A maker of small farm machines wants a driverless, battery-powered tractor for its dealers' catalogue. The buyers are fruit and vegetable growers who can't find drivers for repeated mowing, spraying and shallow tillage between rows and in greenhouses. The tractor works alone along surveyed rows. A person must be able to climb on and drive it to the next field, and to stop it from the seat or from beside it. It must take the implements that growers already own. It works outdoors in dust, rain and spray from −10 to 40 °C, on uneven soil, and charges overnight in a farm shed. The maker plans 100 a year and aims at a factory cost of about 40,000 euros.

| Need | Target or limit |
|---|---|
| Width, wheels straight | at most 1,550 mm |
| Height | at most 2,700 mm |
| Length, hitch level | at most 4,200 mm |
| Mass without implement | at most 2,500 kg |
| Turning radius, outer front tyre | at most 4.0 m |
| Uneven ground | all wheels touch with one raised 150 mm |
| Ground clearance, hitch raised | at least 200 mm |
| Pull, continuous, on soil | at least 8 kN |
| Road speed | at least 20 km/h |
| Rear hitch, ISO 730 category 1 | 1,000 kg at the balls, at least 500 mm of lift |
| Power take-off (PTO), ISO 500 type 1 | 540 rpm, at least 400 N m continuous |
| Drawbar, ISO 6489-3 | 15 kN down on the pin, 250 mm behind the PTO stub |
| Supply | 307 V, 67 kW continuous |
| Work per charge | 4 h at 8 kW average |
| Charging | within 8 h from 220 V, 32 A |
| Braking | 3 m/s² at 3,200 kg |
| Protection | IP54; roll-over frame to ISO 12003 and lap belt |

The designer's answer:

## What the rows and implements demand

Rolling resistance on soil is about 0.08 × 21.6 kN = 1.7 kN at 2,200 kg, so 8 kN of pull needs 9.7 kN at the tyres. Two driven wheels carrying half the weight would need a grip of 0.9, which soil doesn't give. Four need 0.45.

A full hitch stands 788 mm behind the rear axle when level, and takes 1,000 × 788 / 1,480 = 532 kg off the front axle. The battery modules weigh 336 kg. Centred 2,014 mm ahead of the rear axle, they put 457 kg back, so the battery goes under the hood and no ballast is bought.

## Turning and staying on the ground

| Choice | Taken | Why the other loses |
|---|---|---|
| Steering | front knuckles | A waist hinge needs about 25° for 4.0 m. At the footwell's edge, 367 mm out, that closes 155 mm, and only 99 mm lies between footwell and front fender |
| Uneven ground | roll pivot between two half chassis | A swinging front axle moves each wheel 75 mm up and down against hood and fenders, which must leave that room |
| Traction | one motor and shafts to four wheels | Four wheel motors need four inverters, against the cost aim |
| PTO | a second motor of the same type | A shaft from the traction motor ties implement speed to ground speed |

The pivot rolls ±10°, which is 1,100 × sin 10° = 191 mm across the track. Its trunnion is 110 mm thick with a 40 mm bore on the axle line, so the 28.6 mm drive shaft runs straight through.

The wheelbase is 1,480 mm. The outer wheel turns 29° and the inner one 34°. This isn't true rolling geometry, so the tyres scrub, and the outer tyre's radius lies between 3.35 and 3.6 m. The steering cylinder gives 17.6 kN at 140 bar, or 3.2 kN m on 180 mm arms. Turning on the spot takes about 13.7 kN × 0.7 grip × 0.19 m = 1.8 kN m, with an estimated 1,400 kg on the axle. The lever shrinks toward full lock, so that end needs a test.

## From motor to tyre

The motor gives 95 N m continuously and 175 at peak. Ratios of 5.22, 2.4 and 4.67 make 58.5.

- **Pull:** 95 × 58.5 × 0.92 / 0.45 m = 11.4 kN, less 1.7 kN rolling.
- **Speed:** 9,000 / 58.5 = 154 rpm, or 26 km/h.

The last reduction sits in the hubs. At peak, with all four wheels pulling alike, a front half shaft then carries 504 N m, which is 255 MPa in its 21.6 mm neck. Without the hub gears it would carry 2,350 N m and 1,190 MPa. All four hubs use the same gears, bearings and castings.

In turns at field speed a dog clutch releases the front axle. The rear drive shaft then takes up to 175 × 5.22 = 914 N m, or 448 MPa at its 21.8 mm root, and each rear half shaft about 1,010 N m, or 494 MPa, if the tyres grip. The self-locking differential can shift more to one side, up to that tyre's grip. Tempered 42CrMo4 this thick yields in shear at about 430 MPa, so both kinds of shaft need a stronger steel or thicker splines, and then a test.

## Lifting, towing and driving implements

Two 50 mm cylinders at 175 bar push 34.4 kN each. At full lift their lever is shortest, 84 mm, and they give 5.8 kN m. The 1,000 kg load needs 4.5 kN m there. The balls travel about 600 mm. A load-holding valve on each cylinder keeps the implement up if a hose fails.

The PTO gives 95 × 5.22 × 0.92 = 456 N m. The stub's core, about 26.4 mm, then sees 126 MPa.

With 15 kN on its pin the drawbar bends at the rear screw. On two screws that would be 15 kN × 305 mm over 9,106 mm³, or 502 MPa. Tempered 42CrMo4 yields at about 650 MPa, too close for a trailer's jolts, so the plate it hangs from reaches 175 mm behind the PTO bulkhead and takes a third screw there. That cuts the lever to 205 mm and the stress to 338 MPa. S355 would have nothing left at that, so the bar is tempered 42CrMo4. One hole further out, 350 mm behind the PTO stub, the lever is 305 mm again, so there the pin may carry only 10 kN.

## Energy and cooling

Eight modules of 38.4 V and 135 Ah make 307 V and 41 kWh. The full 67 kW draws 218 A, and the modules are rated for 270 A. A 6.6 kW charger fills them in about 7 h with losses. One coolant loop serves charger, inverters, motors and oil cooler.

## Materials and processes at 100 a year

| Pieces | Material | Process | What it asks of the shape |
|---|---|---|---|
| Frame plates | S355, 12.7 to 38.1 mm | laser, weld | tabs and slots locate the bulkheads |
| Box, fenders, guards, cowl | S235 | laser, bend | open folds, few gauges |
| Hubs, carriers, knuckles, axle tubes | ductile iron | sand cast, machined | draft, 3 mm stock |
| Axle housings, gear cases | cast iron | sand cast, machined | one pattern each, used twice |
| Shafts, spindles, trunnion | 42CrMo4 | turned or sawn, splined | run-out for the cutter |
| Sun and planet gears, pins | 16MnCr5 | turned, teeth hobbed, hardened | stock on raceways |
| Hood, canopy, console | ASA | thermoformed, routed | draft, one-sided moulds |
| Hood hinge, lidar pod | PA12 | printed | no tool |

The cost aim decides most of this. Laser-cut frames need no large pattern, and moulds for formed ASA cost far less than press tools. Motors, inverters, differentials, brake calipers, hydraulics, wheels, seat and sensors are bought.

The canopy tray is plastic on steel rails. Its farthest holes lie 598 mm from the middle and move 2.5 mm over 50 K. Holes of 13.5 mm round M8 screws allow 2.75 mm. That leaves 0.25 mm for errors of place, and the roof posts clamp the tray, so it can't slide: wider holes with a metal sleeve in each are still to be drawn. The lid's 9 mm holes allow only 0.5 mm; its posts and its own flex must take the rest, which is to be tested.

## Leads over the roll pivot

Sixteen lanes for leads and hoses cross 253 mm above the roll axis, where 10° shifts them 44 mm. A rubber comb grips them on the rear frame, and a slack bow ahead of it takes the movement. The battery's fuse, service plug and contactors sit on its lid, so no 307 V lead outside the box stays live once they open.

## Building and servicing it

Frames are welded and coated first. Gear cases, rear axle and hitch follow, the halves join at the pivot, and then the front axle and steering go in. After charger, coolant pump and inverters, the battery drops in from above. Radiator, station, roll frame, canopy, cowl, hood and wheels come last. With one screw out, the hood tips forward 60° and uncovers service plug and radiator cap. The 12 V battery comes out downward on its hatch.

## Check against the brief

| Target | Verdict |
|---|---|
| Width | met, 1,375 mm over the wheel cover screws |
| Height | met, 2,408 mm over the antenna |
| Length | met, about 3,740 mm |
| Mass | 2,200 kg estimated; to be weighed |
| Turning | met, at most 3.6 m |
| Uneven ground | met, 191 mm |
| Clearance | 229 mm under the drawbar screws while the tyres are round; to be measured with a full hitch, which flattens them; if those screws sink by more than the spare 29 mm, the drawbar must sit higher |
| Pull | 9.7 kN by sum; soil to be tested |
| Speed | met, 26 km/h |
| Hitch | met by sum, about 600 mm of lift, 27% spare force at full lift |
| PTO | met, 456 N m at 540 rpm |
| Drawbar | bar holds by sum, and yields at 1.9 times the load; the plate and its welds to be tested, also under jolts |
| Supply | 218 A at 307 V, and more as the pack empties; fuse and junction box are rated for 250 A, but less in warmth, so their limits at 40 °C are to be asked of the makers, and larger ones fitted if they fall short |
| Work per charge | met with a new pack, 4.7 h using 90% of it, but missed once about 14% of its capacity is gone, so the modules must be replaced by then, and how soon that comes is to be worked out; over 4 h a new pack leaves 0.9 × 41 / 4 − 8 = 1.2 kW for the heated mat in frost |
| Charging | met above freezing, about 7 h; missed in a colder shed, as the pack has no heater: the mat under the modules must become a heated one and keep them above freezing from work to the end of the charge, as only about an hour is left for warming them first. Its power, and its feed while the contactors are open, are to be worked out |
| Braking | 2 × 2,560 N m / 0.45 m / 3,200 kg = 3.6 m/s²; to be tested, also unladen, when the braked rear wheels carry little: 800 kg at 0.7 grip gives less than 2.5 m/s², as braking shifts weight forward, so above field speed the controller keeps the front clutch closed in turns too, and the shafts then brake all four wheels |
| IP54, temperature, roll-over frame | to be tested; the lap belt is fitted |
| Driverless work | satellite receiver, lidar and eight cameras are fitted; keeping to rows and stopping for people are to be tested, also in greenhouses, where satellite signals are weak |
| Cost | not costed yet, which must be done before release; served by shared motors, gear cases and hubs, laser-cut frames and formed shells |

I accept the third of these weak spots, counter the fourth, and leave the first two open:

- The fast gear stage is hardened but not ground, and will be heard. Its noise at the seat is to be measured, and the gears ground if it can harm a driver's hearing.
- Laser-cut edges stay square under the powder coat, which is thinnest there. Those within reach of hands and legs must be rounded before coating, a step the model doesn't call for so far.
- Seven pairs of pieces, of three kinds, have dowel holes reamed together and can't be swapped singly.
- With outside stop buttons only on the left, on control box and cowl, nobody on the right could stop the tractor, so the control box has one on its right side too, in the same stop loop.

The heated mat, the stronger shafts, the canopy tray's sleeves and the rounding of edges aren't in the model below yet, and hold up its release.

design.py (build123d, millimetres) builds the pieces and their assembly, and ends with product, the parts list, where each made piece names the folder of its shop programs. Its other words: bodies: what moves as one, the first standing still; joins: how the copies of a body hold; stops: copies that meet at the end of a range; rolls: how it runs on the floor; cables: drawn only; order: each copy with the way it comes from, and how far; show: about six seconds of the product at work; along: threaded on before the wire is fixed; carries: the load of its use; yearly: how many are made in a year; spec: the ratings, loads, sizes and flows of such a product; drives: what moves each axis; tools: tool points with their payload; tolerances: datums, sizes and fits that matter, by piece. Part 1 of 7:

FILE: design.py
"""Autonomous electric orchard tractor: four equal driven wheels, front knuckles, a roll pivot, a category 1 hitch, a power take-off and a sensor canopy."""
import math
from contextlib import contextmanager
from functools import cache
from math import acos, atan2, copysign, cos, degrees, dist, hypot, pi, radians, sin, sqrt, tan

from build123d import *


def polar(radius, angle, centre=(0, 0)):
    return (centre[0] + radius * cos(radians(angle)), centre[1] + radius * sin(radians(angle)))


def bolt_circle(diameter, count, start=0):
    return [polar(diameter / 2, start + 360 * k / count) for k in range(count)]


def grid(us, vs):
    return [(u, v) for u in us for v in vs]


def both_sides(half):
    """Corners for u > 0, followed by their mirror images."""
    return [*half, *[(-u, *rest) for u, *rest in reversed(half)]]


# Chassis. Frame and body pieces take their sizes from the floor under the middle of the rear axle.
TYRE_D, TYRE_W, LUGS = 900, 250, 22
AXLE_Z = TYRE_D / 2
WHEELBASE, TRACK = 1480, 1100
SIDES = (-1, 1)  # right, left
SKIN, PANEL, FLOOR_T, DECK_T, PLATE, BRIDGE_T, LINK_T, BULKHEAD_T = 1.9, 3.04, 4.76, 6.35, 12.7, 19.05, 25.4, 25.4  # stock gauges
PITCH = {3: 0.5, 4: 0.7, 5: 0.8, 6: 1, 8: 1.25, 10: 1.5, 12: 1.75, 16: 2, 20: 2.5, 24: 1.5}  # ISO 261 coarse; M24, for the oil plugs, is fine
TAP_DRILL = {3: 2.5, 4: 3.3, 5: 4.2, 6: 5, 8: 6.8, 10: 8.5, 12: 10.2, 16: 14, 20: 17.5, 24: 22.5}
CLEAR = {3: 3.4, 4: 4.5, 5: 5.5, 6: 6.6, 8: 9, 10: 11, 12: 13.5, 16: 17.5, 20: 22}  # ISO 273 medium
DOWEL_D, DOWEL_L, DOWEL_SEAT, DOWEL_FIT, NIPPLE_D = 12, 40, 11.97, 12.03, 6  # a dowel is tight in its seat and slips into the mating piece
UP = (Align.CENTER, Align.CENTER, Align.MIN)
DOWN = (Align.CENTER, Align.CENTER, Align.MAX)

# Hood: lines from the sill up. Half width, half width at the cheek, x of the nose, z at each of HOOD_STATIONS and at the nose, wall at the nose over SHELL.
HOOD_HALF, SILL_HALF, SILL_Z, HOOD_REAR, SHELL, SEAM, BOND_LINE = 320, 290, 550, 1508, 6, 0.2, 0.18
HOOD_STATIONS = (1400, 1972, 2350)
HOOD_LINES = [(SILL_HALF, SILL_HALF, 2795, (480, 480, 480, 480), 1.05),
              (SILL_HALF, SILL_HALF, 2805, (680, 680, 680, 570), 1.05),
              (SILL_HALF, 279, 2810, (690, 690, 690, 630), 1.13),
              (HOOD_HALF, HOOD_HALF, 2878, (900, 957, 878, 780), 1.14),
              (HOOD_HALF, HOOD_HALF, 2912, (1100, 1060, 1010, 930), 1.08),
              (295, 295, 2890, (1300, 1300, 1300, 1300), 1.07)]
CHEEK_X, NOSE_SWEEP, PAST_MIDDLE = 2610, 90, 30
CROWN_X, CROWN_Z, CROWN_R, CROWN_FALL, SHOULDER_R = 1530, 1222, 6250, 3.5, 40
HOOD_EDGE_Z = 984  # behind the front fenders, where the hood lies on its buffers
HOOD_ARCH = [(1390, 470), (2190, 470), (2096, 790, 60), (2010, 865, 90), (1856, 865, 12), (1856, HOOD_EDGE_Z, 12), (1390, HOOD_EDGE_Z)]
SEAL_EDGE = [(2114, 662), (2152, 532, 6), (2762, 532), (2762, SILL_Z), (2166.5, SILL_Z), (2133.6, 662)]
# The hood tips forward on a hinge under its nose, and rests on a stop past centre
HINGE_AT, HINGE_DROP, HINGE_HALF, HINGE_PLAY, HINGE_TOE, HOOD_OPEN = (2758, 455), 20, 17, 0.3, 32, 60
HINGE_FOOT, HINGE_HOLE = (2715, 2810), 10.5
GRILLE_EDGE = [(2950, 1014), (2562, 1066, 12), (2544, 718, 12), (2665, 634, 12), (2950, 634)]
HOOD_VENT = [(1789, 1126, 5), (1975, 1123), (2020, 1118), (2280, 1094), (2530, 1064, 4.5), (2529, 1054, 4.5), (2279, 1084), (2020, 1107), (1975, 1100), (1789, 1100, 5)]
GRILLE_SLOTS = [(2600 + max(0, 740 - z), 2785 + 0.3 * (z - 690), z) for z in range(680, 945, 26)]  # from x, to x, z
GRILLE_SLOT_W = 13
INDICATOR_EDGE = [(2582, 1054), (2745, 1030), (2778, 972), (2640, 1000)]
HEADLAMP_EDGE = [(2749, 1030), (2882, 1012), (2882, 950), (2782, 971)]
LAMP_LEADS, LEAD_HOLE, LAMP_PROUD, BOND = [(2690, 1015), (2810, 992)], 12, 7, 0.15
# Lidar pod on the nose
POD_SIDE = [(2560, 1000, 16), (2560, 1146, 16), (2760, 1200, 150), (2885, 1164, 16), (2800, 1000, 16)]
POD_HALF, POD_WALL, LIDAR_AT, LIDAR_SIZE, LIDAR_SCREW = 70, 3, (2805, 0, 1126), (80, 134, 36), -22
LIDAR_LEAD = (2690, 30)
VISOR_LINE = [(2716, 1100), (2727, 1136), (2788, 1156), (2850, 1156)]
# Canopy: plans (rear end, rear of side, front of side, front end, half width of an end, half width)
TRAY_Z, BELT_Z, ROOF_Z, ROOF_R = 2085, 2243, 2316, 22
BELT_PLAN = (-357, -114, 1029, 1243, 310, 490)
TRAY_DRAFT, LID_DRAFT, GASKET_T, GASKET_GAP = 16, 50, 3, 2
ROOF_POSTS = grid((-60, 480), (-320, 320))
LID_POSTS = grid((950,), (-320, 320))
TRAY_HOLE = 13.5  # under each post: room for the tray to grow and shrink on its steel rails
COMPUTER_AT, COMPUTER_SCREWS = (350, 0), grid((-130, 130), (-110, 110))
ANTENNA_AT, STUB_ANTENNA_AT = (820, -250), (720, -250)
WINDOW_Z, WINDOW_T, WINDOW_H, WINDOW_W, CORNER_WINDOW_W = 2172, 3, 112, 295, 180
CAMERA_U, CAMERA_D, FLOOD_STUD = -115, 22, 10
# Steering console
TUNNEL_Z, CONSOLE_HALF, CONSOLE_WALL, CONSOLE_R, CONSOLE_DRAFT = 720, 110, 4, 24, 4
CONSOLE_SIDE = [(600, 650, 40), (614, 1022, 45), (690, 1046, 60), (815, 1046, 20), (910, 1206, 40), (986, 1140, 60), (962, 990, 200), (862, 880, 200), (742, 650, 40)]
COLUMN_NOTCH = ((690, 1043), 54, 50, 6)  # centre, width, height, corner
COLUMN_LEAN, COLUMN_D = 22, 38.1
COLUMN = Plane((690, 0, 1044), x_dir=(cos(radians(COLUMN_LEAN)), 0, sin(radians(COLUMN_LEAN))), z_dir=(-sin(radians(COLUMN_LEAN)), 0, cos(radians(COLUMN_LEAN))))
# Wheel covers; z is the distance from the tractor's middle
COVER_D, COVER_RIM_Z, COVER_Z, COVER_T = 472, 658, 680, 3
SPOKE_L, SPOKE_W, SPOKE_HUB_D, SPOKE_ANGLE = 205, 76, 155, 99
COVER_SCREWS = bolt_circle(156, 3, SPOKE_ANGLE)

# Hub bearing 30214
TAPER_BORE = 70  # bore
TAPER_OD = 125  # outside diameter
TAPER_T = 26.25  # width in all, back to back
TAPER_B = 24  # width of the inner ring
TAPER_CW = 21  # width of the outer ring
TAPER_RI = 2  # inner ring: corner radius at the back, smallest
TAPER_RO = 1.5  # outer ring: corner radius at the back, smallest
TAPER_ROLLER = 12.9  # roller diameter, middle
TAPER_N = 20  # rollers
TAPER_ANGLE = 15.996  # outer raceway from the axis
TAPER_LEAN = 14.144  # roller axis from the shaft's axis
TAPER_APEX = -179.922  # height where the cones meet
TAPER_S = 199.5  # from there to the roller's middle
# Gears and splines: module, teeth, shift
SUN, PLANET, RING, BULL = (2.5, 18, 0), (2.5, 24, 0), (2.5, 66, 0), (2.5, 94, 0)
SPLINE, ROCK_SPLINE, PTO_SPLINE, RING_SPLINE = (1.5, 16, 0.525), (2.5, 18, 0.16), (2.5, 21, 0), (*RING[:2], 1)
BEVEL_RATIO, HUB_RATIO, MOTOR_RATIO = 36 / 15, 1 + RING[1] / SUN[1], BULL[1] / SUN[1]
FACE_W, HUB_FACE_W, BACKLASH, SPLINE_PLAY, SHAFT_D, LEAD_IN = 30, 40, 0.15, 0.08, 28.575, 2  # splines and their sockets are chamfered by LEAD_IN
SUN_PHASE, SPLINE_PILOT, PTO_PILOT, ROCK_PILOT, PIN_PRESS = 180 / SUN[1], 22, 48, 40, 0.06
RING_THINNING, RING_SHOULDER_R = 2 * RING_SPLINE[0] * RING_SPLINE[2] * tan(radians(20)) - PIN_PRESS, 82.1  # the ring hub's stub teeth are tight in the ring gear
# Axles and wheel ends; z is the distance from the tractor's middle
FRAME_IN = 140
FRAME_OUT = FRAME_IN + PLATE
STOCK, DRAFT = 3, 2  # on castings
HOUSING_L, HOUSING_H, HOUSING_ROOM, HOUSING_BACK = 250, 260, (236, 216), 16
DIFF_SCREWS = grid((-129, 129), (-55, 55)) + [(0, -119), (0, 119)]
HOUSING_FILLER, HOUSING_BREATHER = (0, -45), (60, 90)  # in its back and in its top; the drain lies under its middle
HOUSING_SHIM, RAIL_SHIM = 0.91, 1.52  # room to enter the welded frames; the shims that fill it are picked at assembly
HOUSING_HALF = FRAME_IN - HOUSING_SHIM
DIFF_FLANGE, DIFF_NOSE, PINION_END, SOCKET_L, CAGE_FLOOR = 139, 262, 270, 30, 30
CLUTCH_D, CLUTCH_FLANGE, CLUTCH_END, CLUTCH_SCREWS, CLUTCH_COIL = 130, 12, 370, bolt_circle(106, 4, 45), (330, 85)  # from the front axle's centre
SHAFT_FLOAT = 4  # at the outer end of each drive shaft, where a rubber pad takes up the frames' tolerance
TUBE_PILOT, TUBE_START, TUBE_FLANGE, TUBE_FLANGE_D, TUBE_CORE, TUBE_SEAT_D = 100, 124, 171, 200, 60, 130
TUBE_GLAND = (95.3, 128, 4)  # O-ring groove in the pilot: diameter, from, width
TUBE_SCREWS = bolt_circle(160, 6)
KINGPIN_Y, KINGPIN_D, KINGPIN_L, KINGPIN_BUSH_D = 385, 25, 63, 32
YOKE_THROAT, YOKE_IN, YOKE_OUT, YOKE_EYE_R, KNUCKLE_IN, KNUCKLE_OUT, KNUCKLE_CHEEK = 335, 46, 72, 30, 75.1, 95, 420
KINGPIN_START, KINGPIN_LOCK, GREASE_DROP, GREASE_ANGLE = YOKE_IN + 2, 85, 13, 20
YOKE_SEAL, SPINDLE_SEAL, SHAFT_RELIEF = (28, 72, 10), (38.1, 52, 7), (21.6, 32, 52)  # seals: bore, outside, width; the hob runs out in the relief: diameter, from, to
SPINDLE_START, NEEDLE_START, SPINDLE_FACE, SPINDLE_PILOT, SPINDLE_FLANGE, SPINDLE_END, SPINDLE_BORE = 443, 453, 459, 70, 473, 575, 31
SPINDLE_SCREWS, RING_SCREWS, RING_DOWELS, SHIM_T = bolt_circle(130, 6), bolt_circle(51, 4, 45), bolt_circle(51, 4), 0.46
NEEDLE_BORE, NEEDLE_D, NEEDLE_L, PLUG_D = 38.1, 47.625, 25.4, 24
HUB_START, HUB_SEAL, HUB_BEARING = 487, (100, 130, 12), (TAPER_BORE, TAPER_OD, TAPER_T)  # seal and bearing: bore, outside, widths
CONE_BACKS = (500, 572)
CUP_BACKS = (CONE_BACKS[0] + HUB_BEARING[2], CONE_BACKS[1] - HUB_BEARING[2])
HUB_FLANGE, HUB_FACE, HUB_END, HUB_D, HUB_PILOT, WHEEL_FACE, WHEEL_DISC = 537, 560, 571, 320, 194, 580, 8
HUB_CORD, HUB_GLAND, CARRIER_PLUGS = 3, (4.2, 2.3), [(0, 0), polar(80, 60)]  # O-ring and its gland, width and depth; level plug, and filler that is turned down to drain
WHEEL_CIRCLE, WHEEL_PILOT, WHEEL_HOLE, STUD_D, STUD_SEAT, STUD_L = 275, 220.6, 24, 20, 21, 78  # ISO 5711 wheel face, 8 x 275 x 221, M20 x 1.5 studs
WHEEL_BOLTS, CARRIER_SCREWS, CARRIER_SINK = bolt_circle(WHEEL_CIRCLE, 8, 22.5), bolt_circle(WHEEL_CIRCLE, 4), 23
# Service brakes on the rear hubs; y is up from the axle
DISC_D, DISC_BORE, DISC_SHOULDER_R, DISC_SCREWS = 310, 160, 104, bolt_circle(182, 8)
CALIPER_PAD, CALIPER_PAD_START, CALIPER_HALF, CALIPER_FOOT, CALIPER_SCREWS, CALIPER_PORT = 105, 425, 72, 20, [(-55, 442), (55, 442)], (150, 432)
RING_HUB_END, GEAR_Z, CARRIER_FLOOR, CARRIER_END, RING_D = 589.5, 601, 642, 672, 186
RING_HUB_SEAT, PLANET_HEAD_D, THRUST_WASHER_T = 587.5, 44, 3  # the ring hub's screws sit in a recess, and the planet pins' heads pass over them
PLANET_PINS, PLANET_PIN_D, PLANET_SEAT_D, PLANET_BORE, PLANET_NEEDLE_L = bolt_circle(SUN[0] * (SUN[1] + PLANET[1]), 3), 30, 30 - PIN_PRESS, 36.98, 38
STAR_FLOOR, BELL_FLOOR = 12, 37  # constant-velocity joint, from its centre
RING_END, SHAFT_END, FRONT_SHAFT_L = GEAR_Z + HUB_FACE_W, CARRIER_FLOOR - 0.4, KINGPIN_Y + STAR_FLOOR - CAGE_FLOOR
# Steering linkage, from a kingpin: forward, outward. At full lock the inner wheel turns 34 degrees and the outer one 29
ARM_T, ARM_SCREWS, ARM_DOWELS, ARM_END = 25.4, [(-45, 61), (45, 61)], [(-66, 61), (66, 61)], (-180, -12)
TIE_BOLT, TIE_HOLE, TIE_BALL_D, TIE_BALL_W, TIE_WASHER_T, STEER_STROKE = 20, 20.5, 35, 25, 3, 90
TIE_SOCKET_D, TIE_SOCKET_L, TIE_SOCKET_LIP, TIE_SOCKET_FLATS, TIE_STUD_D, TIE_STUD_L, TIE_STUD_HOLE = 50, 24, 8, 41, 20, 22, 26
RAM_X, RAM_EYE_Y, RAM_BARREL_D, RAM_HALF = -181, 277, 60, FRAME_OUT + 8
TIE_Z = AXLE_Z + KNUCKLE_OUT + ARM_T
RAM_Z = TIE_Z + TIE_WASHER_T + TIE_BALL_W / 2  # the inner balls lie on the piston rod's axis, so the track rods cannot roll it
RAM_END = RAM_EYE_Y - TIE_SOCKET_L
RAM_SCREWS = bolt_circle(92, 2, 35)
TIE_L = dist(ARM_END, (RAM_X, RAM_EYE_Y - KINGPIN_Y))
# Gear cases of traction and power take-off; z runs from the bulkhead to the motor, x up
CENTRES = SUN[0] * (SUN[1] + BULL[1]) / 2
CASE_EDGE = [(-137, -137, 60), (240, -137, 45), (240, 137, 45), (-137, 137, 60)]
CASE_ROOM, CASE_ROOM_L, CASE_L = [(0, 0, 125), (CENTRES, 0, 85)], 44, 70
CASE_SCREWS = [(-100, -100), (-100, 100), (110, -117), (110, 117)]
CASE_DOWELS, CASE_FILLER, CASE_BREATHER = [(175, -112), (175, 112)], (-70, 55), (20, 100)
MOTOR_PILOT, MOTOR_SCREWS, MOTOR_L, MOTOR_FLANGE = 100, grid((-85, 85), (-85, 85)), 280, 14
BRAKE_SCREWS, BRAKE_D, BRAKE_L = bolt_circle(170, 3), 190, 70
BALL_BEARING, CASE_SEAL = (45, 85, 19), (45, 62, 6)
BULL_SEAT_D, BULL_HALF = BALL_BEARING[0] + 0.01, 47
CAP_SCREWS, CAP_T = bolt_circle(108, 4, 45), 10
PTO_D, PTO_ROOT, PTO_TOOTH, PTO_STUB, PTO_END, PTO_CUTTER = 34.8, 12.5, 8.6, 76, -125, 7.938  # ISO 500 type 1
PTO_GROOVE = (29.4, PTO_END + 38, 6.8)  # ISO 500 locking groove: diameter, place, radius
PTO_COLLAR_D, PTO_COLLAR_H, WAVE_GAP = 60, 14, 2  # the collar holds the stub's cover; a wave washer in the gap takes up the bulkhead's tolerance
SEAL_SUNK = BALL_BEARING[2] + WAVE_GAP + CASE_SEAL[2] - BULKHEAD_T
# Roll pivot; z runs forward from the rear bulkhead
TRUNNION_D, TRUNNION_BORE, TRUNNION_FLANGE, TRUNNION_SHOULDER, TRUNNION_END = 110, 40, 20, 40, 170.3
TRUNNION_SCREWS, PIVOT_SCREWS, RETAINER_SCREWS = bolt_circle(170, 6), bolt_circle(210, 6), bolt_circle(76, 4, 45)
PIVOT_BUSH_D, PIVOT_BUSH_FLANGE, PIVOT_D, PIVOT_FLANGE, PIVOT_FACE, PIVOT_END, ROLL_LIMIT = 122, 5, 160, 118, 140, 165, 10
RETAINER_DOWELS, HORN_HALF, HORN_REACH, PIVOT_NIPPLE = bolt_circle(86, 4), 35, 130, 100

# Frames
TRACTION_X, PTO_X, PTO_Z = WHEELBASE / 2 + CASE_ROOM_L / 2, -230, 560
TRUNNION_X, PTO_REAR = TRACTION_X + BULKHEAD_T, PTO_X - BULKHEAD_T
FRONT_FRAME_X, FRONT_FRAME_END, FRAME_LOW, FRONT_FRAME_TOP = TRUNNION_X + PIVOT_FACE, 2600, 315, 644
SEAT_PLATE_Z, SEAT_PLATE_T, LAP_ANCHORS = 815, 9.53, [(-55, -228), (-55, 228)]
TABS, TAB_L, TAB_H, TAB_PLAY, LAND = (-70, 110), 50, 10, 0.4, 13  # a bulkhead's tabs, up from its shaft, enter slots in the side plates; these run on by LAND
DRAWBAR_Z, DRAWBAR_W, DRAWBAR_T, DRAWBAR_PIN_X, DRAWBAR_PIN_HOLE, DRAWBAR_PITCH = 281, 76.2, 31.75, -605, 33, 100  # drawn at work, with its pin 250 behind the PTO stub, ISO 6489-3; one hole out it is 350 behind and may carry only 10 kN, two holes in it is stowed on two screws
DRAWBAR_HOLES, DRAWBAR_PLATE_T = [(-500 + k * DRAWBAR_PITCH, 0) for k in range(5)], 38.1
# Leads and hoses over the roll pivot: y and diameter
LANES = {-124: 16, -103: 16, -84: 6, -70: 8, -55: 12, -42: 6, -30: 8, -19: 4, -3: 4, 12: 12, 30: 12, 48: 12, 70: 22, 100: 22, 118: 4, 129: 8}
LANE_Z, COMB_T, COMB_SCREWS = 703, 12, [(222, -80), (222, 80)]
PUMP_AT, TANK_AT, TANK_SIZE, TANK_SCREWS = (257, 610), (142, 682), (316, 254, 200), [(-30, 700), (-30, 780), (315, 610), (315, 710)]
TANK_SPIGOTS = ((-11, 38, 32), (20, 20, 16))  # suction and return, which plug into the pump: x from its middle, outside, bore
COOLER_AT, COOLER_SIZE, COOLER_SCREWS = (260, 408), (210, 70, 55), [(185, 408), (335, 408)]
ACTUATOR_AT, ACTUATOR_SIZE, ACTUATOR_SCREWS, ACTUATOR_PORT = (130, 730), (190, 130, 90), grid((20, 240), (690, 770)), (280, 745)
PORT_D, SLEEVE_D, SMALL_SLEEVE_D = 63, 15.875, 12.7
SHAFT_GUARDS, SHAFT_GUARD_TOP = ((145, 685), (955, 1335)), 365  # rear and front: from x, to x
SHAFT_GUARD_SCREWS = [[(start + 30, 345), (end - 30, 345)] for start, end in SHAFT_GUARDS]
BRIDGE_Z, BRIDGE_REAR, BRIDGE_FRONT = 975, -284, -128
PUMP_SCREWS, SEAT_SCREWS = grid((202, 312), (560, 660)), grid((-60, 260), (-180, 180))
RADIATOR_X, CLAMP_HOLES = 2560, grid((-240, -150), (790, 935)) + [(100, 780), (600, 350)]  # holes that hold a rear side plate for boring
CHARGER_SCREWS, COOLANT_SCREWS = grid((1730, 1970), (400, 560)), [(2420, 560), (2480, 560)]
BATTERY_SCREWS, RADIATOR_SCREWS = [(1640, 616), (2020, 616), (2440, 616)], [(RADIATOR_X, 605), (RADIATOR_X, 628)]
RACK_X, RACK_HALF, RACK_TOP, RACK_PORT, RACK_PORT_SIZE = 1335, 205, 1130, (0, 694), (284, 44)
RACK_GUSSET = [(0, 80), (65, 80, 20), (115, 0), (165, 0), (85, 120, 40), (0, 120)]  # forward from the rack, up from the frame
UNIT_W, UNIT_H, UNIT_FOOT = 340, 165, 6
UNIT_LEVELS = (855, 1035)
INVERTER_SCREWS, BOX_UNIT_SCREWS = grid((-160, 160), (-65, 65)), grid((-160, 160), (-35, 35))
# Hitch, ISO 730 category 1
LINK_PIVOT, CYLINDER_FOOT, LINK_BAR_D, LINK_BAR_HOLE, HITCH_Y, LINK_Y = (-150, 305), (-140, 428), 44.45, 44.5, 185, 195
# A lower link rises with its swivel on the link bar, and sways on an upright pin between the swivel's jaws. Places run from the bar along the link, and outward
SWIVEL_W, SWIVEL_L, SWIVEL_BUSH_D, SWIVEL_FLANGE, KNUCKLE_W, KNUCKLE_H = 63.5, 142, 50, 3, 50.8, 62
SWAY_AT, STABILISER_OUT, STABILISER_LUG, STABILISER_STROKE, LOCK_PIN_AT, LOCK_PIN_D = 64, 90, (228, 45), 11, 58, 14  # the stroke swings a ball 72 each way
STABILISER_L, LINK_BAR_HALF = dist((SWAY_AT, STABILISER_OUT), STABILISER_LUG), LINK_Y + (STABILISER_OUT + SWIVEL_L) / 2 + SWIVEL_FLANGE + 0.3
CYLINDER_EYE_W, STUB_END = 38, HITCH_Y + 19.5
LINK_L, LINK_ROD_AT, LINK_ANGLE, LINK_H, BALL_Y, BALL_SEAT_D = 638, 310, 25, 76, 359, 50  # the balls' inner faces are 683 apart
BALL_D, BALL_W, BALL_BORE = 44, 35, 22.4
LINK_CRANK, LINK_SPARE_HOLE, LINCH_PIN_AT, LINCH_PIN_D = (418, 566), 368, 515, 11
LINK_EYE_H, LINK_SWELL = 104, (190, 290, 345, 388)  # the link deepens round the lift rod's ball: where it starts to rise, its crest, where it ends
ROCKSHAFT, ROCKSHAFT_D, ROCK_BUSH_D = (-180, 865), 50.8, 60
ROCKSHAFT_L, ROCK_RELIEF = 2 * HITCH_Y + LINK_T, (39.3, LINK_T, 46)  # the hob runs out here: diameter, from, to
ROCK_COLLAR_D, ROCK_COLLAR = 74, HITCH_Y - LINK_T / 2 - FRAME_OUT - 1
LIFT_ARM_L, LIFT_RAM_AT, LIFT_ARM_ANGLE = 245, 120, 5
HITCH_PIN_D, FORK_W, FORK_SLOT = 24, 55, 26.6
ROD_PIN_D, ROD_FORK_W, ROD_FORK_SLOT, ROD_FORK_BASE, FORK_L, JAM_NUT_H = 22, 82, 56, 16, 116, 10
TOP_LINK_AT, TOP_LINK_GAP, TOP_PIN_D = (-305, 745), 52, 19
# Driving station
FLOOR_Z, FLOOR_REAR, FLOOR_FRONT, FLOOR_LIP = 408, 400, 822, 34
FRONT_POST_Y, FRONT_POST_W, FRONT_POST_R = 380, 25.4, 80
STATION_HALF = FRONT_POST_Y - FRONT_POST_W / 2
FLOOR_SCREWS, POST_SCREW = [(FLOOR_REAR + 21, 387), (740, 387)], (FLOOR_FRONT - 21, 387)
TUNNEL_REAR, TUNNEL_FRONT, TUNNEL_SEAM, TOE_REAR, TOE_TOP = 345, 1100, 692, 719, 712
TUNNEL_SCREWS, TOE_SCREWS = [(400, 670), (665, 670)], [(745, FLOOR_Z + 42), (745, TOE_TOP - 42)]
PEDAL_Y, PEDAL_SCREWS = (FRAME_OUT + STATION_HALF) / 2, (551, 704)
PEDESTAL_HALF, PEDESTAL_DROP, COLUMN_SCREWS = 50, 45, bolt_circle(82, 4, 45)
CONSOLE_STAYS, CONSOLE_SWITCHES, SWITCH_HOLE = [(650, 780), (730, 850)], [(655, 930), (715, 928), (869, 968)], 22.5
GAUGE_AT, KEYPAD_AT, PANEL_Y = (3, 0.5), (0, 0.72), 44  # side of the console and share of its length; from the middle
PEDAL_PORT, HOSE_PORT, MASTER_PORT = (475, 450), (-60, 620), (590, -60, 436)
SELECTOR_AT = (555, -95)
STAY_D, LIFT_ROD_D, BOSS_D, ROOF_POST_D = 19.05, 38.1, 31.75, 25.4
# Fenders; x runs from the square end
FENDER_W, FENDER_Z, FENDER_LIP, FENDER_R = 285, 994, 26, 558
FENDER_LINE = [(0, 805), (0, FENDER_Z), (680, FENDER_Z), (943, 575)]
REAR_FENDER_X = -460
FRONT_FENDER_X, FRONT_WALL_DROP = 1864, 49
TAIL_LAMP_Z, TAIL_LAMP_SCREWS = 912, (-45, 45)
BRIDGE_SCREWS = [(-255, BRIDGE_Z - BRIDGE_T / 2), (-160, BRIDGE_Z - BRIDGE_T / 2)]
WORK_LAMP_SCREW, HANDLE_X, HANDLE_D, HANDLE_R, HANDLE_LOW, HANDLE_TOP = (-400, 962), 88, 15.875, 24, 900, 1048
HOOD_STAYS, COWL_BOLT, FENDER_GAP, FENDER_CLIP = [(1630, 962), (1830, 962)], (1440, 974), 2, (-375, 762)
HOOD_LOCK = (2215, 570)  # one screw, on the left
# Roll frame
POST_X, POST_W, POST_WALL, POST_R, TUBE_WALL = -253, 50.8, 6.35, 200, 3.175
RAIL_Y, RAIL_Z, RAIL_END, BOOM_W, BOOM_END = 320, TRAY_Z - POST_W / 2, 720, 38.1, 1105
POST_REAR = POST_X - POST_W / 2
POST_LINE = [(250, BRIDGE_Z + BULKHEAD_T), (250, 1360), (RAIL_Y, 1640), (RAIL_Y, TRAY_Z - POST_W)]
FRONT_POST_LINE = [(803.2, 365), (738, 1070), (815, 1187), (804, 1513), (687, 1606), (635, 2078)]
CROSS_TUBES, FOOT_SCREWS, FOOT_FRONT, FOOT_HALF, FOOT_GUSSET_H = (POST_X, 560), (POST_X, -160), -135, 44, 200
RUNGS, RUNG_H = [(RAIL_Y, 1682), (263, 1412)], 57  # y and z of their bolts
BRACE_POST_BOLTS, BRACE_RAIL_BOLTS = [(POST_X, z) for z in (1730, 1782, 1834)], [(151, RAIL_Z), (285, RAIL_Z)]
DISPLAY_SCREWS = [(x, TRAY_Z - BOOM_W / 2) for x in (1020, 1050, 1080)]
CABLE_HOLE, RAIL_PORT, KEY_HOLE, POST_PORT_Z, FENDER_PORT = 20, 36, 16, 1240, (-340, TAIL_LAMP_Z)
ROOF_CABLE_HOLES = [(-170, -RAIL_Y), (-170, RAIL_Y), (1000, -275)]
# Control box and its board
BOX_HALF, BOX_TOP = 298, 1305
BOX_SCREWS, BOX_COVER_SCREWS = grid((-250, 250), (1040, 1280)), [(y, BRIDGE_Z - BRIDGE_T / 2) for y in (-270, 270)]
BOARD_SIZE, BOARD_Z, BOARD_SCREWS, BOARD_HOLE, BOARD_STANDOFF = (150, 80, 1.6), 1205, grid((-70, 70), (-35, 35)), 3.2, 8
TERMINAL_Y, HEADER_Y = -27, 32  # the rows of the board's plugs, and the first pin of each plug
TERMINALS = {name: -60 + 14 * k for k, name in enumerate(("supply", "delayed contacts", "contactors", "brake", "instant contacts", "raise", "lower", "cooling", "clutch"))}
HEADERS = {"computer": -60, "inverters": -45, "steering motor": -30, "brake actuator": -15, "programming": 2, "sensors": 26}
RELAY_AT, RELAY_SIZE, RELAY_SCREWS, BOX_STOP_AT = (97, 15), (22.5, 99, 70), [(97, -41), (97, 71)], (-165, 1255)
BRIDGE_PORTS = [(-215, -70), (-215, 70)]
ENCLOSURE, ENCLOSURE_Z, ENCLOSURE_WALL, ENCLOSURE_LUGS, ENCLOSURE_SCREWS = (240, 200, 110), 1160, 4, grid((-132, 132), (-80, 80)), grid((-112, 112), (-92, 92))
# Cowl, nose guard and battery
COWL_REAR, COWL_FRONT, COWL_LOW, COWL_EAVE, COWL_TOP, COWL_BEVEL, COWL_HIP = 1159, HOOD_REAR - 2, 835, 1142, 1208, 60, 25
COWL_BACK_HALF, COWL_TOP_HALF, COWL_TOP_REAR = HOOD_HALF - SKIN - COWL_BEVEL, HOOD_HALF - COWL_BEVEL / 2 - COWL_HIP, COWL_REAR + COWL_BEVEL / 2 + COWL_HIP
COWL_SCREWS, ISOLATOR_AT, ISOLATOR_SCREWS, BARREL_HOLE, BARREL_L = [(-150, 745), (150, 745)], (1422, 1081), [(0, -38), (0, 38)], 57, 45
INLET_AT, INLET_SCREWS, COWL_STOP_AT, LINER_LOW, LINER_TOP = (1420, 1070), grid((-32, 32), (-32, 32)), (1290, 1085), 660, 958
GUARD_TOP, GUARD_HOLES, BELLY_Z, BELLY_KNEE, BELLY_RISE = 590, [(2526, 461), (2526, 503)], 345, 2360, 0.34
HOOD_PLAY = 1  # on each side, where the sill closes over the guard
GUARD_HALF = SILL_HALF - SHELL - HOOD_PLAY
GUARD_PLAN = [(2060, GUARD_HALF - FLOOR_T / 2), (2365, GUARD_HALF - FLOOR_T / 2), (2590, 225), (2720, 115), (2765, 20)]
# Eight modules stand in one row on a mat, turned in turn; screws hold their ears on two ledges, and all wiring lies on top
BATTERY_REAR, BATTERY_FRONT, BATTERY_HALF, BATTERY_TOP, BATTERY_WALL, BATTERY_RIM = 1530, 2497, 216, 1091, PANEL, 25
BATTERY_X, BATTERY_L, BATTERY_W = (BATTERY_REAR + BATTERY_FRONT) / 2, BATTERY_FRONT - BATTERY_REAR, 2 * (BATTERY_HALF + BATTERY_WALL)
MODULE, MODULE_PITCH, RUBBER_T, RUBBER_SQUEEZED = (115, 386, 420), 119, 3, 2.5
MODULE_XS, MODULE_TOP = [BATTERY_X + (k - 3.5) * MODULE_PITCH for k in range(8)], FRONT_FRAME_TOP + BATTERY_WALL + RUBBER_SQUEEZED + MODULE[2]
EAR_Y, EAR_T, LEDGE_W, POLE_Y, POLE_H, BUSBAR_W, LUG_L, LUG_D, LIFTING_HOLES = 205, 6, 19.05, 70, 6, 25, 48, 17, [(0, -150), (0, 150)]
LID_Z = BATTERY_TOP + DECK_T + RUBBER_SQUEEZED
LID_SCREWS = [(BATTERY_X + (BATTERY_L + BATTERY_RIM) * (i / 5 - 0.5), (BATTERY_W + BATTERY_RIM) * (j / 3 - 0.5)) for i, j in grid(range(6), range(4)) if i in (0, 5) or j in (0, 3)]
DISCONNECT_AT, DISCONNECT_SIZE, DISCONNECT_SCREWS, DISCONNECT_NECK = (1780, -150), (220, 130, 75), grid((-95, 95), (-50, 50)), (90, 70, 27)
VENT_AT, VENT_L = (2300, 140), 12
GUSSET_FOOT, BUFFER_W = 760, 16
# Earth studs: place and direction
EARTH_STUD_L = 16
EARTH_STUDS = {"Electronics rack-1": ((RACK_X + DECK_T / 2, 188, 1105), (1, 0, 0)), "Cowl-1": ((1365, HOOD_HALF - SKIN, 1105), (0, -1, 0)), "Battery tray-1": ((BATTERY_REAR, 170, 1030), (-1, 0, 0)),
               "Traction bulkhead-1": ((TRUNNION_X, 60, 640), (1, 0, 0)), "Pivot bulkhead-1": ((FRONT_FRAME_X + BULKHEAD_T / 2, 60, AXLE_Z + 160), (0, 0, 1))}
# The 12 V battery stands on a hatch under the belly plate, and is lowered out with it
AUX_X, AUX_SIZE, STRAP_W, STRAP_T, STRAP_SCREWS = 2200, (240, 175, 190), 38.1, 3.175, (-118, 118)
HATCH_Z, HATCH_SIZE, HATCH_OPENING, HATCH_SCREWS = BELLY_Z - FLOOR_T / 2, (280, 370), (250, 268), grid((AUX_X - 110, AUX_X + 110), (-170, 170))

# Bought units
RIM_R, RIM_HALF, RIM_T, TREAD_R = 228.6, 101.6, 5, 420  # W8 x 18
HEADS = {"Cap screw": ("ISO4762", {6: (10, 6, 5), 8: (13, 8, 6), 10: (16, 10, 8), 12: (18, 12, 10), 16: (24, 16, 14), 20: (30, 20, 17)}),
         "Countersunk screw": ("ISO10642", {10: (22.4, 6.2, 6)}),
         "Button screw": ("ISO7380", {3: (5.7, 1.65, 2), 4: (7.6, 2.2, 2.5), 6: (10.5, 3.3, 4), 8: (14, 4.4, 5), 10: (17.5, 5.5, 6)})}  # across, high, key
NUTS = {6: (10, 5.2, 7), 8: (13, 6.8, 9.2), 10: (16, 8.4, 11.4), 12: (18, 10.8, 14.4), 16: (24, 14.8, 19.6), 20: (30, 18, 24)}  # nylon-insert nuts: across flats, height of the hexagon and in all
PANEL_WASHERS = {6: (6.4, 18, 1.6), 8: (8.4, 24, 2)}  # ISO 7093: bore, across, thick
PANEL_THREAD, PANEL_NUT_H = 22, 4
RAM_ROD_D, RAM_PISTON_D, RAM_PORT = 30, 50, 118
LIFT_BORE, LIFT_STROKE, LIFT_PORT, PILOT_PORT = (55, 236), (-114, 41), (130, -38), (118, -50)  # ends of the bore from the barrel's pin, which are the hitch's stops; travel from the pose as drawn
HITCH_PIN_LOCK, ROD_PIN_LOCK, SWAY_PIN_LOCK, TOP_PIN_LOCK = FORK_W - 7, ROD_FORK_W - 7, PLATE + SWIVEL_W / 2, TOP_LINK_GAP + 2 * PLATE + 3.3
WHEEL_MOTOR_Z, WHEEL_ROTOR_Z, WHEEL_HUB_Z, STEERING_WHEEL_Z, STEERING_WHEEL_D = 55, 93, 132, 176, 430  # along the column
STEERING_WHEEL_SCREWS = bolt_circle(70, 3, 60)
CHARGER_AT, DISPLAY_TURN = (1850, 480), 38
FLOOD_T, CAMERA_T, PLUG_L = 16, 3, 12
BOARD_POSTS = [(y, BOARD_Z - ENCLOSURE_Z + z) for y, z in BOARD_SCREWS]
GREASE_NIPPLE_D = 6  # thread, major diameter
GREASE_NIPPLE_DEEP = 5.5  # length of the thread
GREASE_NIPPLE_AF = 7  # hexagon, across flats
GREASE_NIPPLE_BODY = 3  # height of the hexagon
GREASE_NIPPLE_ANGLE = 0  # the head's lean from the thread's axis
GREASE_NIPPLE_Z = 3  # height at which the head's axis leaves the thread's
GREASE_NIPPLE_OUT = 0  # along the head's axis to its foot
GREASE_NIPPLE_HEAD = 6.5  # diameter of the head's bead, which the coupler grips

# Ranges from the pose as drawn, and ratings
INNER_LOCK, OUTER_LOCK, WHEEL_LOCK, LIFT_RANGE, UNLOCKED = 34, 29, 645, (-56, 24), 16 * 360
MOTOR_RATED, MOTOR_PEAK, MOTOR_RPM = 95, 175, 9000  # N m; 30 and 55 kW at 3000 rpm
DRIVE_RATIO, GEAR_EFFICIENCY = MOTOR_RATIO * BEVEL_RATIO * HUB_RATIO, 0.92
LIFT_BAR, STEER_BAR = 175, 140
REAR, FRONT, HOOD = "rear chassis", "front chassis", "hood"
HAND = {-1: "right", 1: "left"}
X, Y, Z = Vector(1, 0, 0), Vector(0, 1, 0), Vector(0, 0, 1)
HERE = Location()

BLUE, DARK, BLACK, GREY = "#2aa3e8", "#303336", "#1d1e20", "#68706e"


def level(z):
    """Sketch plane (x, y) that looks up."""
    return Plane.XY.offset(z)


def side(y):
    """Sketch plane (x, z) that looks to the right, toward -y."""
    return Plane.XZ.offset(-y)


def across(x):
    """Sketch plane (y, z) that looks forward."""
    return Plane.YZ.offset(x)


def outline(corners, plane=Plane.XY):
    """A sketch through corners (u, v). A third size rounds that corner, or chamfers it if negative."""
    if sum(a[0] * b[1] - a[1] * b[0] for a, b in zip(corners, [*corners[1:], corners[0]])) < 0:
        corners = corners[::-1]
    with BuildSketch(plane) as sketch:
        Polygon(*[tuple(c[:2]) for c in corners], align=None)
        for u, v, size in (c for c in corners if len(c) > 2):
            corner = sketch.vertices().sort_by_distance((u, v, 0))[0]
            fillet(corner, size) if size > 0 else chamfer(corner, -size)
    return sketch.sketch


def oblong(plane, centre, width, height, radius):
    with BuildSketch(plane) as sketch, Locations(centre):
        RectangleRounded(width, height, radius)
    return sketch.sketch


def lever(plane, *eyes):
    """A sketch of round eyes (u, v, radius), each joined to the next by their tangents."""
    with BuildSketch(plane) as sketch:
        for u, v, radius in eyes:
            with Locations((u, v)):
                Circle(radius)
        for a, b in zip(eyes, eyes[1:]):
            way, spread = degrees(atan2(b[1] - a[1], b[0] - a[0])), degrees(acos((a[2] - b[2]) / dist(a[:2], b[:2])))
            Polygon(polar(a[2], way - spread, a), polar(b[2], way - spread, b), polar(b[2], way + spread, b), polar(a[2], way + spread, a), align=None)
    return sketch.sketch


def section(corners):
    """Half section (radius, z) of a round piece."""
    return outline(corners, Plane.XZ)


def bosses(plane, points, diameter, height, mode=Mode.ADD):
    with Locations(plane), Locations(*points):
        Cylinder(diameter / 2, abs(height), align=UP if height > 0 else DOWN, mode=mode)


def holes(plane, points, diameter, depth):
    """Holes into the plane; a negative depth drills along its normal."""
    bosses(plane, points, diameter, -depth, Mode.SUBTRACT)


def tapped(plane, points, size, depth):
    """Blind metric threads, with the tap drill three pitches deeper."""
    holes(plane, points, size, depth)
    holes(plane, points, TAP_DRILL[size], depth + copysign(3 * PITCH[size], depth))


def folded(plane, path, thickness, radius=None):
    """Bent sheet. path: corners (u, v, from, to) of its middle line, with its edges along the plane's normal; a fifth size is that bend's own inside radius."""
    spot = lambda corner, w: plane.from_local_coords((corner[0], corner[1], w))
    ways = [(spot(b, 0) - spot(a, 0)).normalized() for a, b in zip(path, path[1:])]
    setbacks, solids = [0], []
    for corner, way_in, way_out in zip(path[1:], ways, ways[1:]):
        middle, angle = (corner[4] if len(corner) > 4 else radius or thickness) + thickness / 2, way_in.get_angle(way_out)
        setbacks.append(middle * tan(radians(angle / 2)))
        hinge = way_in.cross(way_out).normalized()
        inward = hinge.cross(way_in)
        a, b = (spot(corner, w) - way_in * setbacks[-1] for w in corner[2:4])
        half = inward * thickness / 2
        solids.append(Solid.revolve(Face(Wire.make_polygon([a - half, b - half, b + half, a + half])), angle, Axis(a + inward * middle, hinge)))
    for a, b, way, lead, trail in zip(path, path[1:], ways, setbacks, [*setbacks[1:], 0]):
        through = way.cross(plane.z_dir) * thickness
        flange = [spot(a, a[2]) + way * lead, spot(b, b[2]) - way * trail, spot(b, b[3]) - way * trail, spot(a, a[3]) + way * lead]
        solids.append(Solid.extrude(Face(Wire.make_polygon([p - through / 2 for p in flange])), through))
    return solids[0].fuse(*solids[1:], tol=1e-4).clean()


@cache
def hood_body(inset=0):
    """The left half of the hood as a solid, inset from its skin; it runs a little past the middle, the sill and the rear edge."""
    wires = []
    for half, cheek, nose, heights, lean in HOOD_LINES:
        flank = [Vector(x, half - inset, z) for x, z in zip(HOOD_STATIONS, heights)]
        tip = Vector(nose - lean * inset, -PAST_MIDDLE, heights[-1])
        height = lambda x: flank[-1].Z + (tip.Z - flank[-1].Z) * (x - flank[-1].X) / (nose - flank[-1].X)
        handles = [Vector(CHEEK_X - 0.5 * lean * inset, cheek - inset, height(CHEEK_X)), Vector(nose - NOSE_SWEEP - 0.84 * lean * inset, 0.72 * cheek - 0.6 * lean * inset, height(nose - NOSE_SWEEP))]
        rest = [tip, Vector(flank[0].X, tip.Y, flank[0].Z), *flank]
        wires.append(Wire([Edge.make_bezier(flank[-1], *handles, tip), *[Edge.make_line(a, b) for a, b in zip(rest, rest[1:])]]))
    axis_z, fall = CROWN_Z - CROWN_R, tan(radians(CROWN_FALL))
    with BuildPart() as body:
        add(Solid.make_loft(wires, ruled=True))
        crown = [(-100, axis_z), (400, axis_z), (400, CROWN_Z - inset - 400 * fall), (-100, CROWN_Z - inset + 100 * fall)]
        crown_axis = Axis((CROWN_X, 0, axis_z), (0, 1, 0))
        revolve(outline(crown, across(CROWN_X)).rotate(crown_axis, -5), crown_axis, 25, mode=Mode.INTERSECT)
        top = body.faces().filter_by(GeomType.CONE)[0]
        fillet([e for e in top.edges() if e.center().Y > 0 and e.center().X > HOOD_STATIONS[0] + 1], SHOULDER_R - inset)
    return body.part


def hood_patch(corners, outer=0, inner=SHELL):
    """What lies between two insets of the hood's skin, within an outline seen from the side."""
    prism = Solid.extrude(outline(corners, side(BOND_LINE / 2)).face(), (0, 2 * HOOD_HALF, 0))
    return (hood_body(outer) & prism) - hood_body(inner)


@cache
def hood_half():
    with BuildPart() as hood:
        add(hood_patch([(HOOD_REAR, SILL_Z), (3000, SILL_Z), (3000, 1300), (HOOD_REAR, 1300)]))
        for opening in (HOOD_ARCH, GRILLE_EDGE, HOOD_VENT):
            extrude(outline(opening, side(-1)), -2 * HOOD_HALF, mode=Mode.SUBTRACT)
        holes(level(CROWN_Z), [LIDAR_LEAD], LEAD_HOLE, 140)
    return hood.part


def make_hood_left():
    with BuildPart() as hood:
        add(hood_half())
        holes(side(SILL_HALF), [HOOD_LOCK], CLEAR[8], -SHELL)
    return hood.part


def make_hood_right():
    return mirror(hood_half(), Plane.XZ)


@cache
def make_hood_seal_left():
    """Edge trim along the sill and up the wheel arch."""
    return hood_patch(SEAL_EDGE)


def make_hood_seal_right():
    return mirror(make_hood_seal_left(), Plane.XZ)


def make_hood_hinge():
    """Its saddle is bonded across the hood's seam; the slanted toe lands flat on the stop."""
    (x, z), radius, top = HINGE_AT, HINGE_DROP - 0.5, SILL_Z - SEAM
    heel = polar(HINGE_DROP, HOOD_OPEN - 90, HINGE_AT)
    toe = polar(HINGE_TOE, HOOD_OPEN, heel)
    with BuildPart() as leaf:
        extrude(outline([(x - radius, SILL_Z - 2), (2900, SILL_Z - 2), (2900, 628), (x - radius, 628)], side(70)), 70)
        add(hood_body(SHELL + BOND), mode=Mode.INTERSECT)
        mirror(about=Plane.XZ)
        extrude(outline([(x - radius, z), HINGE_AT, heel, toe, (toe[0], top), (x - radius, top)], Plane.XZ), HINGE_HALF, both=True)
        bosses(side(HINGE_HALF), [HINGE_AT], 2 * radius, 2 * HINGE_HALF)
        holes(side(-HINGE_HALF), [HINGE_AT], 10 + HINGE_PLAY, 2 * HINGE_HALF)
    return leaf.part


@cache
def make_grille_left():
    with BuildPart() as grille:
        add(hood_patch(GRILLE_EDGE))
        with BuildSketch(side(0)):
            for start, end, z in GRILLE_SLOTS:
                with Locations(((start + end) / 2, z)):
                    SlotCenterToCenter(end - start, GRILLE_SLOT_W)
            with Locations(*LAMP_LEADS):
                Circle(LEAD_HOLE / 2)
        extrude(amount=-2 * HOOD_HALF, mode=Mode.SUBTRACT)
    return grille.part


def make_grille_right():
    return mirror(make_grille_left(), Plane.XZ)


@cache
def make_indicator_left():
    return hood_patch(INDICATOR_EDGE, -LAMP_PROUD, -BOND)


def make_indicator_right():
    return mirror(make_indicator_left(), Plane.XZ)


@cache
def make_headlamp_left():
    return hood_patch(HEADLAMP_EDGE, -LAMP_PROUD, -BOND)


def make_headlamp_right():
    return mirror(make_headlamp_left(), Plane.XZ)


def belt_corners():
    rear, side_rear, side_front, front, end, half = BELT_PLAN
    return [(side_rear, -half), (side_front, -half), (front, -end), (front, end), (side_front, half), (side_rear, half), (rear, end), (rear, -end)]


def facet(number):
    """The outer face of one of the tray's eight sides, from the right one forward."""
    a, b = (Vector(*belt_corners()[k % 8], WINDOW_Z) for k in (number, number + 1))
    along = (b - a).normalized()
    out, slope = along.cross(Vector(0, 0, 1)), tan(radians(TRAY_DRAFT))
    return Plane((a + b) / 2 - out * (BELT_Z - WINDOW_Z) * slope, x_dir=along, z_dir=out - Vector(0, 0, slope))


@cache
def canopy_body(floor, draft, inset=0, past=0):
    """Tray or lid as a solid, from its flat face at z = floor to the belt line and past it."""
    way, slope = copysign(1, floor - BELT_Z), tan(radians(draft))
    rim = BELT_Z - way * past
    with BuildPart() as body:
        for z in (rim, floor - way * inset):
            with BuildSketch(level(z)):
                Polygon(*belt_corners(), align=None)
                if step := way * (z - BELT_Z) * slope + inset / cos(radians(draft)):
                    offset(amount=-step, kind=Kind.INTERSECTION)
        loft(ruled=True)
        fillet([e for e in body.edges() if abs(e.center().Z - rim) > 1], ROOF_R - inset)
    return body.part


@cache
def make_canopy_tray():
    with BuildPart() as tray:
        add(canopy_body(TRAY_Z, TRAY_DRAFT))
        add(canopy_body(TRAY_Z, TRAY_DRAFT, SHELL, 1), mode=Mode.SUBTRACT)
        floor = level(TRAY_Z + SHELL)
        holes(floor, ROOF_POSTS + LID_POSTS, TRAY_HOLE, SHELL)
        holes(floor, [(COMPUTER_AT[0] + x, y) for x, y in COMPUTER_SCREWS], CLEAR[6], SHELL)
        holes(floor, ROOF_CABLE_HOLES, CABLE_HOLE, SHELL)
        for number in range(8):
            holes(facet(number), [(0 if number % 2 else CAMERA_U, 0)], CAMERA_D + 0.5, SHELL)
        for number in range(0, 8, 2):
            holes(facet(number), [(0, 0)], CLEAR[FLOOD_STUD], SHELL)
    return tray.part


def make_canopy_gasket():
    """Foam strip on the tray's rim; the lid squeezes it by a third."""
    with BuildPart() as gasket:
        extrude(make_canopy_tray().faces().sort_by(Axis.Z)[-1], GASKET_T)
    return gasket.part


def make_canopy_lid():
    with BuildPart() as lid:
        add(canopy_body(ROOF_Z, LID_DRAFT))
        add(canopy_body(ROOF_Z, LID_DRAFT, SHELL, 1), mode=Mode.SUBTRACT)
        split(bisect_by=level(BELT_Z + GASKET_GAP))
        holes(level(ROOF_Z), ROOF_POSTS + LID_POSTS, CLEAR[8], SHELL)
        holes(level(ROOF_Z), [ANTENNA_AT], CLEAR[16], SHELL)
        holes(level(ROOF_Z), [STUB_ANTENNA_AT], SWITCH_HOLE, SHELL)
    return lid.part

@cache
def cover_body(inset=0, past=0):
    """The wheel cover's dish as a solid."""
    edge, top = COVER_D / 2 - inset * hypot(1, 0.8), COVER_Z - inset
    with BuildPart() as dish:
        revolve(section([(0, COVER_RIM_Z - past), (edge + 0.8 * past, COVER_RIM_Z - past), (edge - 0.8 * (top - COVER_RIM_Z), top, 16 - inset), (0, top)]), Axis.Z)
    return dish.part


def make_wheel_cover():
    with BuildPart() as cover:
        add(cover_body())
        add(cover_body(COVER_T, 1), mode=Mode.SUBTRACT)
        holes(level(COVER_Z), COVER_SCREWS, CLEAR[8], COVER_T)
    return cover.part


def teeth(plane, gear, backlash=BACKLASH, tip=1.0, root=1.25):
    """A sketch of 20 degree involute teeth, one of them on +x; tip and root are in modules."""
    module, count, shift = gear
    pitch_r = module * count / 2
    base_r, tip_r, root_r = pitch_r * cos(radians(20)), pitch_r + module * (shift + tip), pitch_r + module * (shift - root)
    involute = lambda r: sqrt(max((r / base_r) ** 2 - 1, 0)) - acos(min(base_r / r, 1))
    half = lambda r: degrees((module * (pi / 2 + 2 * shift * tan(radians(20))) - backlash) / (2 * pitch_r) + involute(pitch_r) - involute(r))
    foot_r, edges = max(base_r, root_r), []
    for k in range(count):
        spot = lambda r, flank, tooth=k: Vector(*polar(r, 360 * tooth / count + flank * half(r)))
        for flank in SIDES:
            edges.append(Edge.make_three_point_arc(spot(foot_r, flank), spot(0.55 * foot_r + 0.45 * tip_r, flank), spot(tip_r, flank)))
            if foot_r > root_r:
                edges.append(Edge.make_line(spot(root_r, flank), spot(foot_r, flank)))
        edges += [Edge.make_line(spot(tip_r, -1), spot(tip_r, 1)), Edge.make_line(spot(root_r, 1), spot(root_r, -1, k + 1))]
    face = Face(Wire(edges))
    return plane * (face if face.normal_at().Z > 0 else -face)


def tip_radius(gear):
    return gear[0] * (gear[1] / 2 + 1 + gear[2])


def socket(plane, spline=SPLINE):
    """A sketch of the splined hole that takes a shaft."""
    return teeth(plane, spline, -SPLINE_PLAY, 1.15, 0.8)


def pointed_bar(radius, length):
    """Half section of a bar with a lead-in at each end."""
    return [(0, 0), (radius, 0, -LEAD_IN), (radius, length, -LEAD_IN), (0, length)]


def splined_shaft(length):
    """Splined from end to end, so that it slides in through its gears."""
    with BuildPart() as shaft:
        extrude(teeth(Plane.XY, SPLINE, 0, tip=1.1), length)
        revolve(section(pointed_bar(tip_radius(SPLINE), length)), Axis.Z, mode=Mode.INTERSECT)
    return shaft.part


def end_splined_shaft(length, diameter, spline, relief):
    neck, near, far = relief
    with BuildPart() as shaft:
        for z in (0, length - near):
            extrude(teeth(level(z), spline, 0, tip=1.1), near)
        revolve(section(pointed_bar(tip_radius(spline), length)), Axis.Z, mode=Mode.INTERSECT)
        bosses(level(near), [(0, 0)], neck, length - 2 * near)
        bosses(level(far), [(0, 0)], diameter, length - 2 * far)
    return shaft.part


def make_rear_half_shaft():
    return splined_shaft(SHAFT_END - CAGE_FLOOR)


def make_front_half_shaft():
    """Ground plain between its splines, where the yoke's seal runs."""
    return end_splined_shaft(FRONT_SHAFT_L, YOKE_SEAL[0], SPLINE, SHAFT_RELIEF)


def make_stub_shaft():
    return splined_shaft(SHAFT_END - KINGPIN_Y - BELL_FLOOR)


def make_drive_shaft():
    return splined_shaft(WHEELBASE / 2 - PINION_END + SOCKET_L - SHAFT_FLOAT)


def make_front_drive_shaft():
    return splined_shaft(WHEELBASE / 2 - CLUTCH_END + SOCKET_L - SHAFT_FLOAT)


def gear_blank(gear, bore, width, lead_in=0.5):
    radius = tip_radius(gear)
    return [(bore / 2, 0, -lead_in), (radius, 0), (radius, width), (bore / 2, width, -lead_in)]


def pinion(width):
    with BuildPart() as gear:
        revolve(section(gear_blank(SUN, SPLINE_PILOT, width, LEAD_IN)), Axis.Z)
        extrude(teeth(Plane.XY, SUN, tip=1.1), width, mode=Mode.INTERSECT)
        extrude(socket(Plane.XY), width, mode=Mode.SUBTRACT)
    return gear.part


def make_sun_gear():
    return pinion(HUB_FACE_W)


def make_motor_pinion():
    return pinion(FACE_W)  # the flanks of this fast stage are hobbed and hardened, but not ground


def make_planet_gear():
    with BuildPart() as gear:
        extrude(teeth(Plane.XY, PLANET), HUB_FACE_W)
        holes(level(HUB_FACE_W), [(0, 0)], PLANET_BORE, HUB_FACE_W)
        chamfer(gear.edges().filter_by(lambda e: e.is_closed), 0.5)
    return gear.part


def ring_teeth():
    return teeth(Plane.XY, RING, 0, 1.25, 0.8)


def ring_gear_section():
    """The counterbore leaves the tips of the teeth as a shoulder that stops on the ring hub."""
    bore, width, seat = RING[0] * (RING[1] / 2 - 1), RING_END - CONE_BACKS[1], RING_HUB_END - CONE_BACKS[1]
    return [(bore, seat), (RING_SHOULDER_R, seat), (RING_SHOULDER_R, 0, -LEAD_IN), (RING_D / 2, 0), (RING_D / 2, width), (bore, width, -LEAD_IN)]


def make_ring_gear():
    with BuildPart() as gear:
        revolve(section(ring_gear_section()), Axis.Z)
        extrude(ring_teeth(), RING_END - CONE_BACKS[1], mode=Mode.SUBTRACT)
    return gear.part


def ring_hub_section(radius):
    return [(SPINDLE_BORE / 2, SPINDLE_END + SHIM_T), (HUB_BEARING[0] / 2 + 0.04, SPINDLE_END + SHIM_T), (HUB_BEARING[0] / 2 + 0.04, CONE_BACKS[1], -0.5), (radius, CONE_BACKS[1]), (radius, RING_HUB_END, -LEAD_IN),
            (HUB_BEARING[0] / 2, RING_HUB_END), (HUB_BEARING[0] / 2, RING_HUB_SEAT), (SPINDLE_BORE / 2, RING_HUB_SEAT)]


def make_ring_hub():
    """Clamps the hub bearings on the spindle; its teeth hold the ring gear, and four dowels pass their torque to the spindle."""
    with BuildPart() as hub:
        extrude(teeth(level(CONE_BACKS[1]), RING_SPLINE, RING_THINNING, tip=0.1), RING_HUB_END - CONE_BACKS[1])
        revolve(section(ring_hub_section(tip_radius(RING))), Axis.Z, mode=Mode.INTERSECT)
        holes(level(RING_HUB_SEAT), RING_SCREWS, CLEAR[10], RING_HUB_SEAT - SPINDLE_END)
        holes(level(RING_HUB_SEAT), RING_DOWELS, DOWEL_FIT, RING_HUB_SEAT - SPINDLE_END)
    return hub.part


def make_hub_shim():
    """Its gauge is picked at assembly, and sets the preload of the hub bearings."""
    with BuildPart() as shim:
        Cylinder(HUB_BEARING[0] / 2 - 0.5, SHIM_T, align=UP)
        for points, diameter in (([(0, 0)], SPINDLE_BORE + 1), (RING_SCREWS, CLEAR[10]), (RING_DOWELS, DOWEL_D + 0.3)):
            holes(Plane.XY, points, diameter, -SHIM_T)
    return shim.part


def bull_gear_section(radius):
    half = [(SPLINE_PILOT / 2, SOCKET_L, -LEAD_IN), (15.5, SOCKET_L), (15.5, BULL_HALF, -0.5), (BULL_SEAT_D / 2, BULL_HALF, -1), (BULL_SEAT_D / 2, CASE_ROOM_L / 2), (27.5, CASE_ROOM_L / 2), (32, FACE_W / 2), (radius, FACE_W / 2)]
    return half + [(r, -z, *rest) for r, z, *rest in reversed(half)]


def make_bull_gear():
    with BuildPart() as gear:
        revolve(section(bull_gear_section(100)), Axis.Z)
        extrude(teeth(level(-FACE_W / 2), BULL), FACE_W)
        extrude(socket(level(-SOCKET_L)), 2 * SOCKET_L, mode=Mode.SUBTRACT)
    return gear.part


def pto_gear_section(radius):
    end = CASE_ROOM_L / 2 - 0.1
    half = [(PTO_PILOT / 2, end, -LEAD_IN), (32, end), (39, FACE_W / 2), (radius, FACE_W / 2)]
    return half + [(r, -z, *rest) for r, z, *rest in reversed(half)]


def make_pto_gear():
    """It sits on the splines of the PTO shaft, between that shaft's bearings."""
    with BuildPart() as gear:
        revolve(section(pto_gear_section(100)), Axis.Z)
        extrude(teeth(level(-FACE_W / 2), BULL), FACE_W)
        extrude(socket(level(-CASE_ROOM_L / 2), PTO_SPLINE), CASE_ROOM_L, mode=Mode.SUBTRACT)
    return gear.part


def turned(corners):
    with BuildPart() as piece:
        revolve(section(corners), Axis.Z)
    return piece.part


def planet_pin_section(stock=0):
    race = PLANET_PIN_D / 2 + stock
    return [(0, GEAR_Z - 2.5), (PLANET_HEAD_D / 2, GEAR_Z - 2.5, -0.5), (PLANET_HEAD_D / 2, GEAR_Z - 0.3), (race, GEAR_Z - 0.3), (race, CARRIER_END, -1), (0, CARRIER_END)]


def make_planet_pin():
    return turned(planet_pin_section())
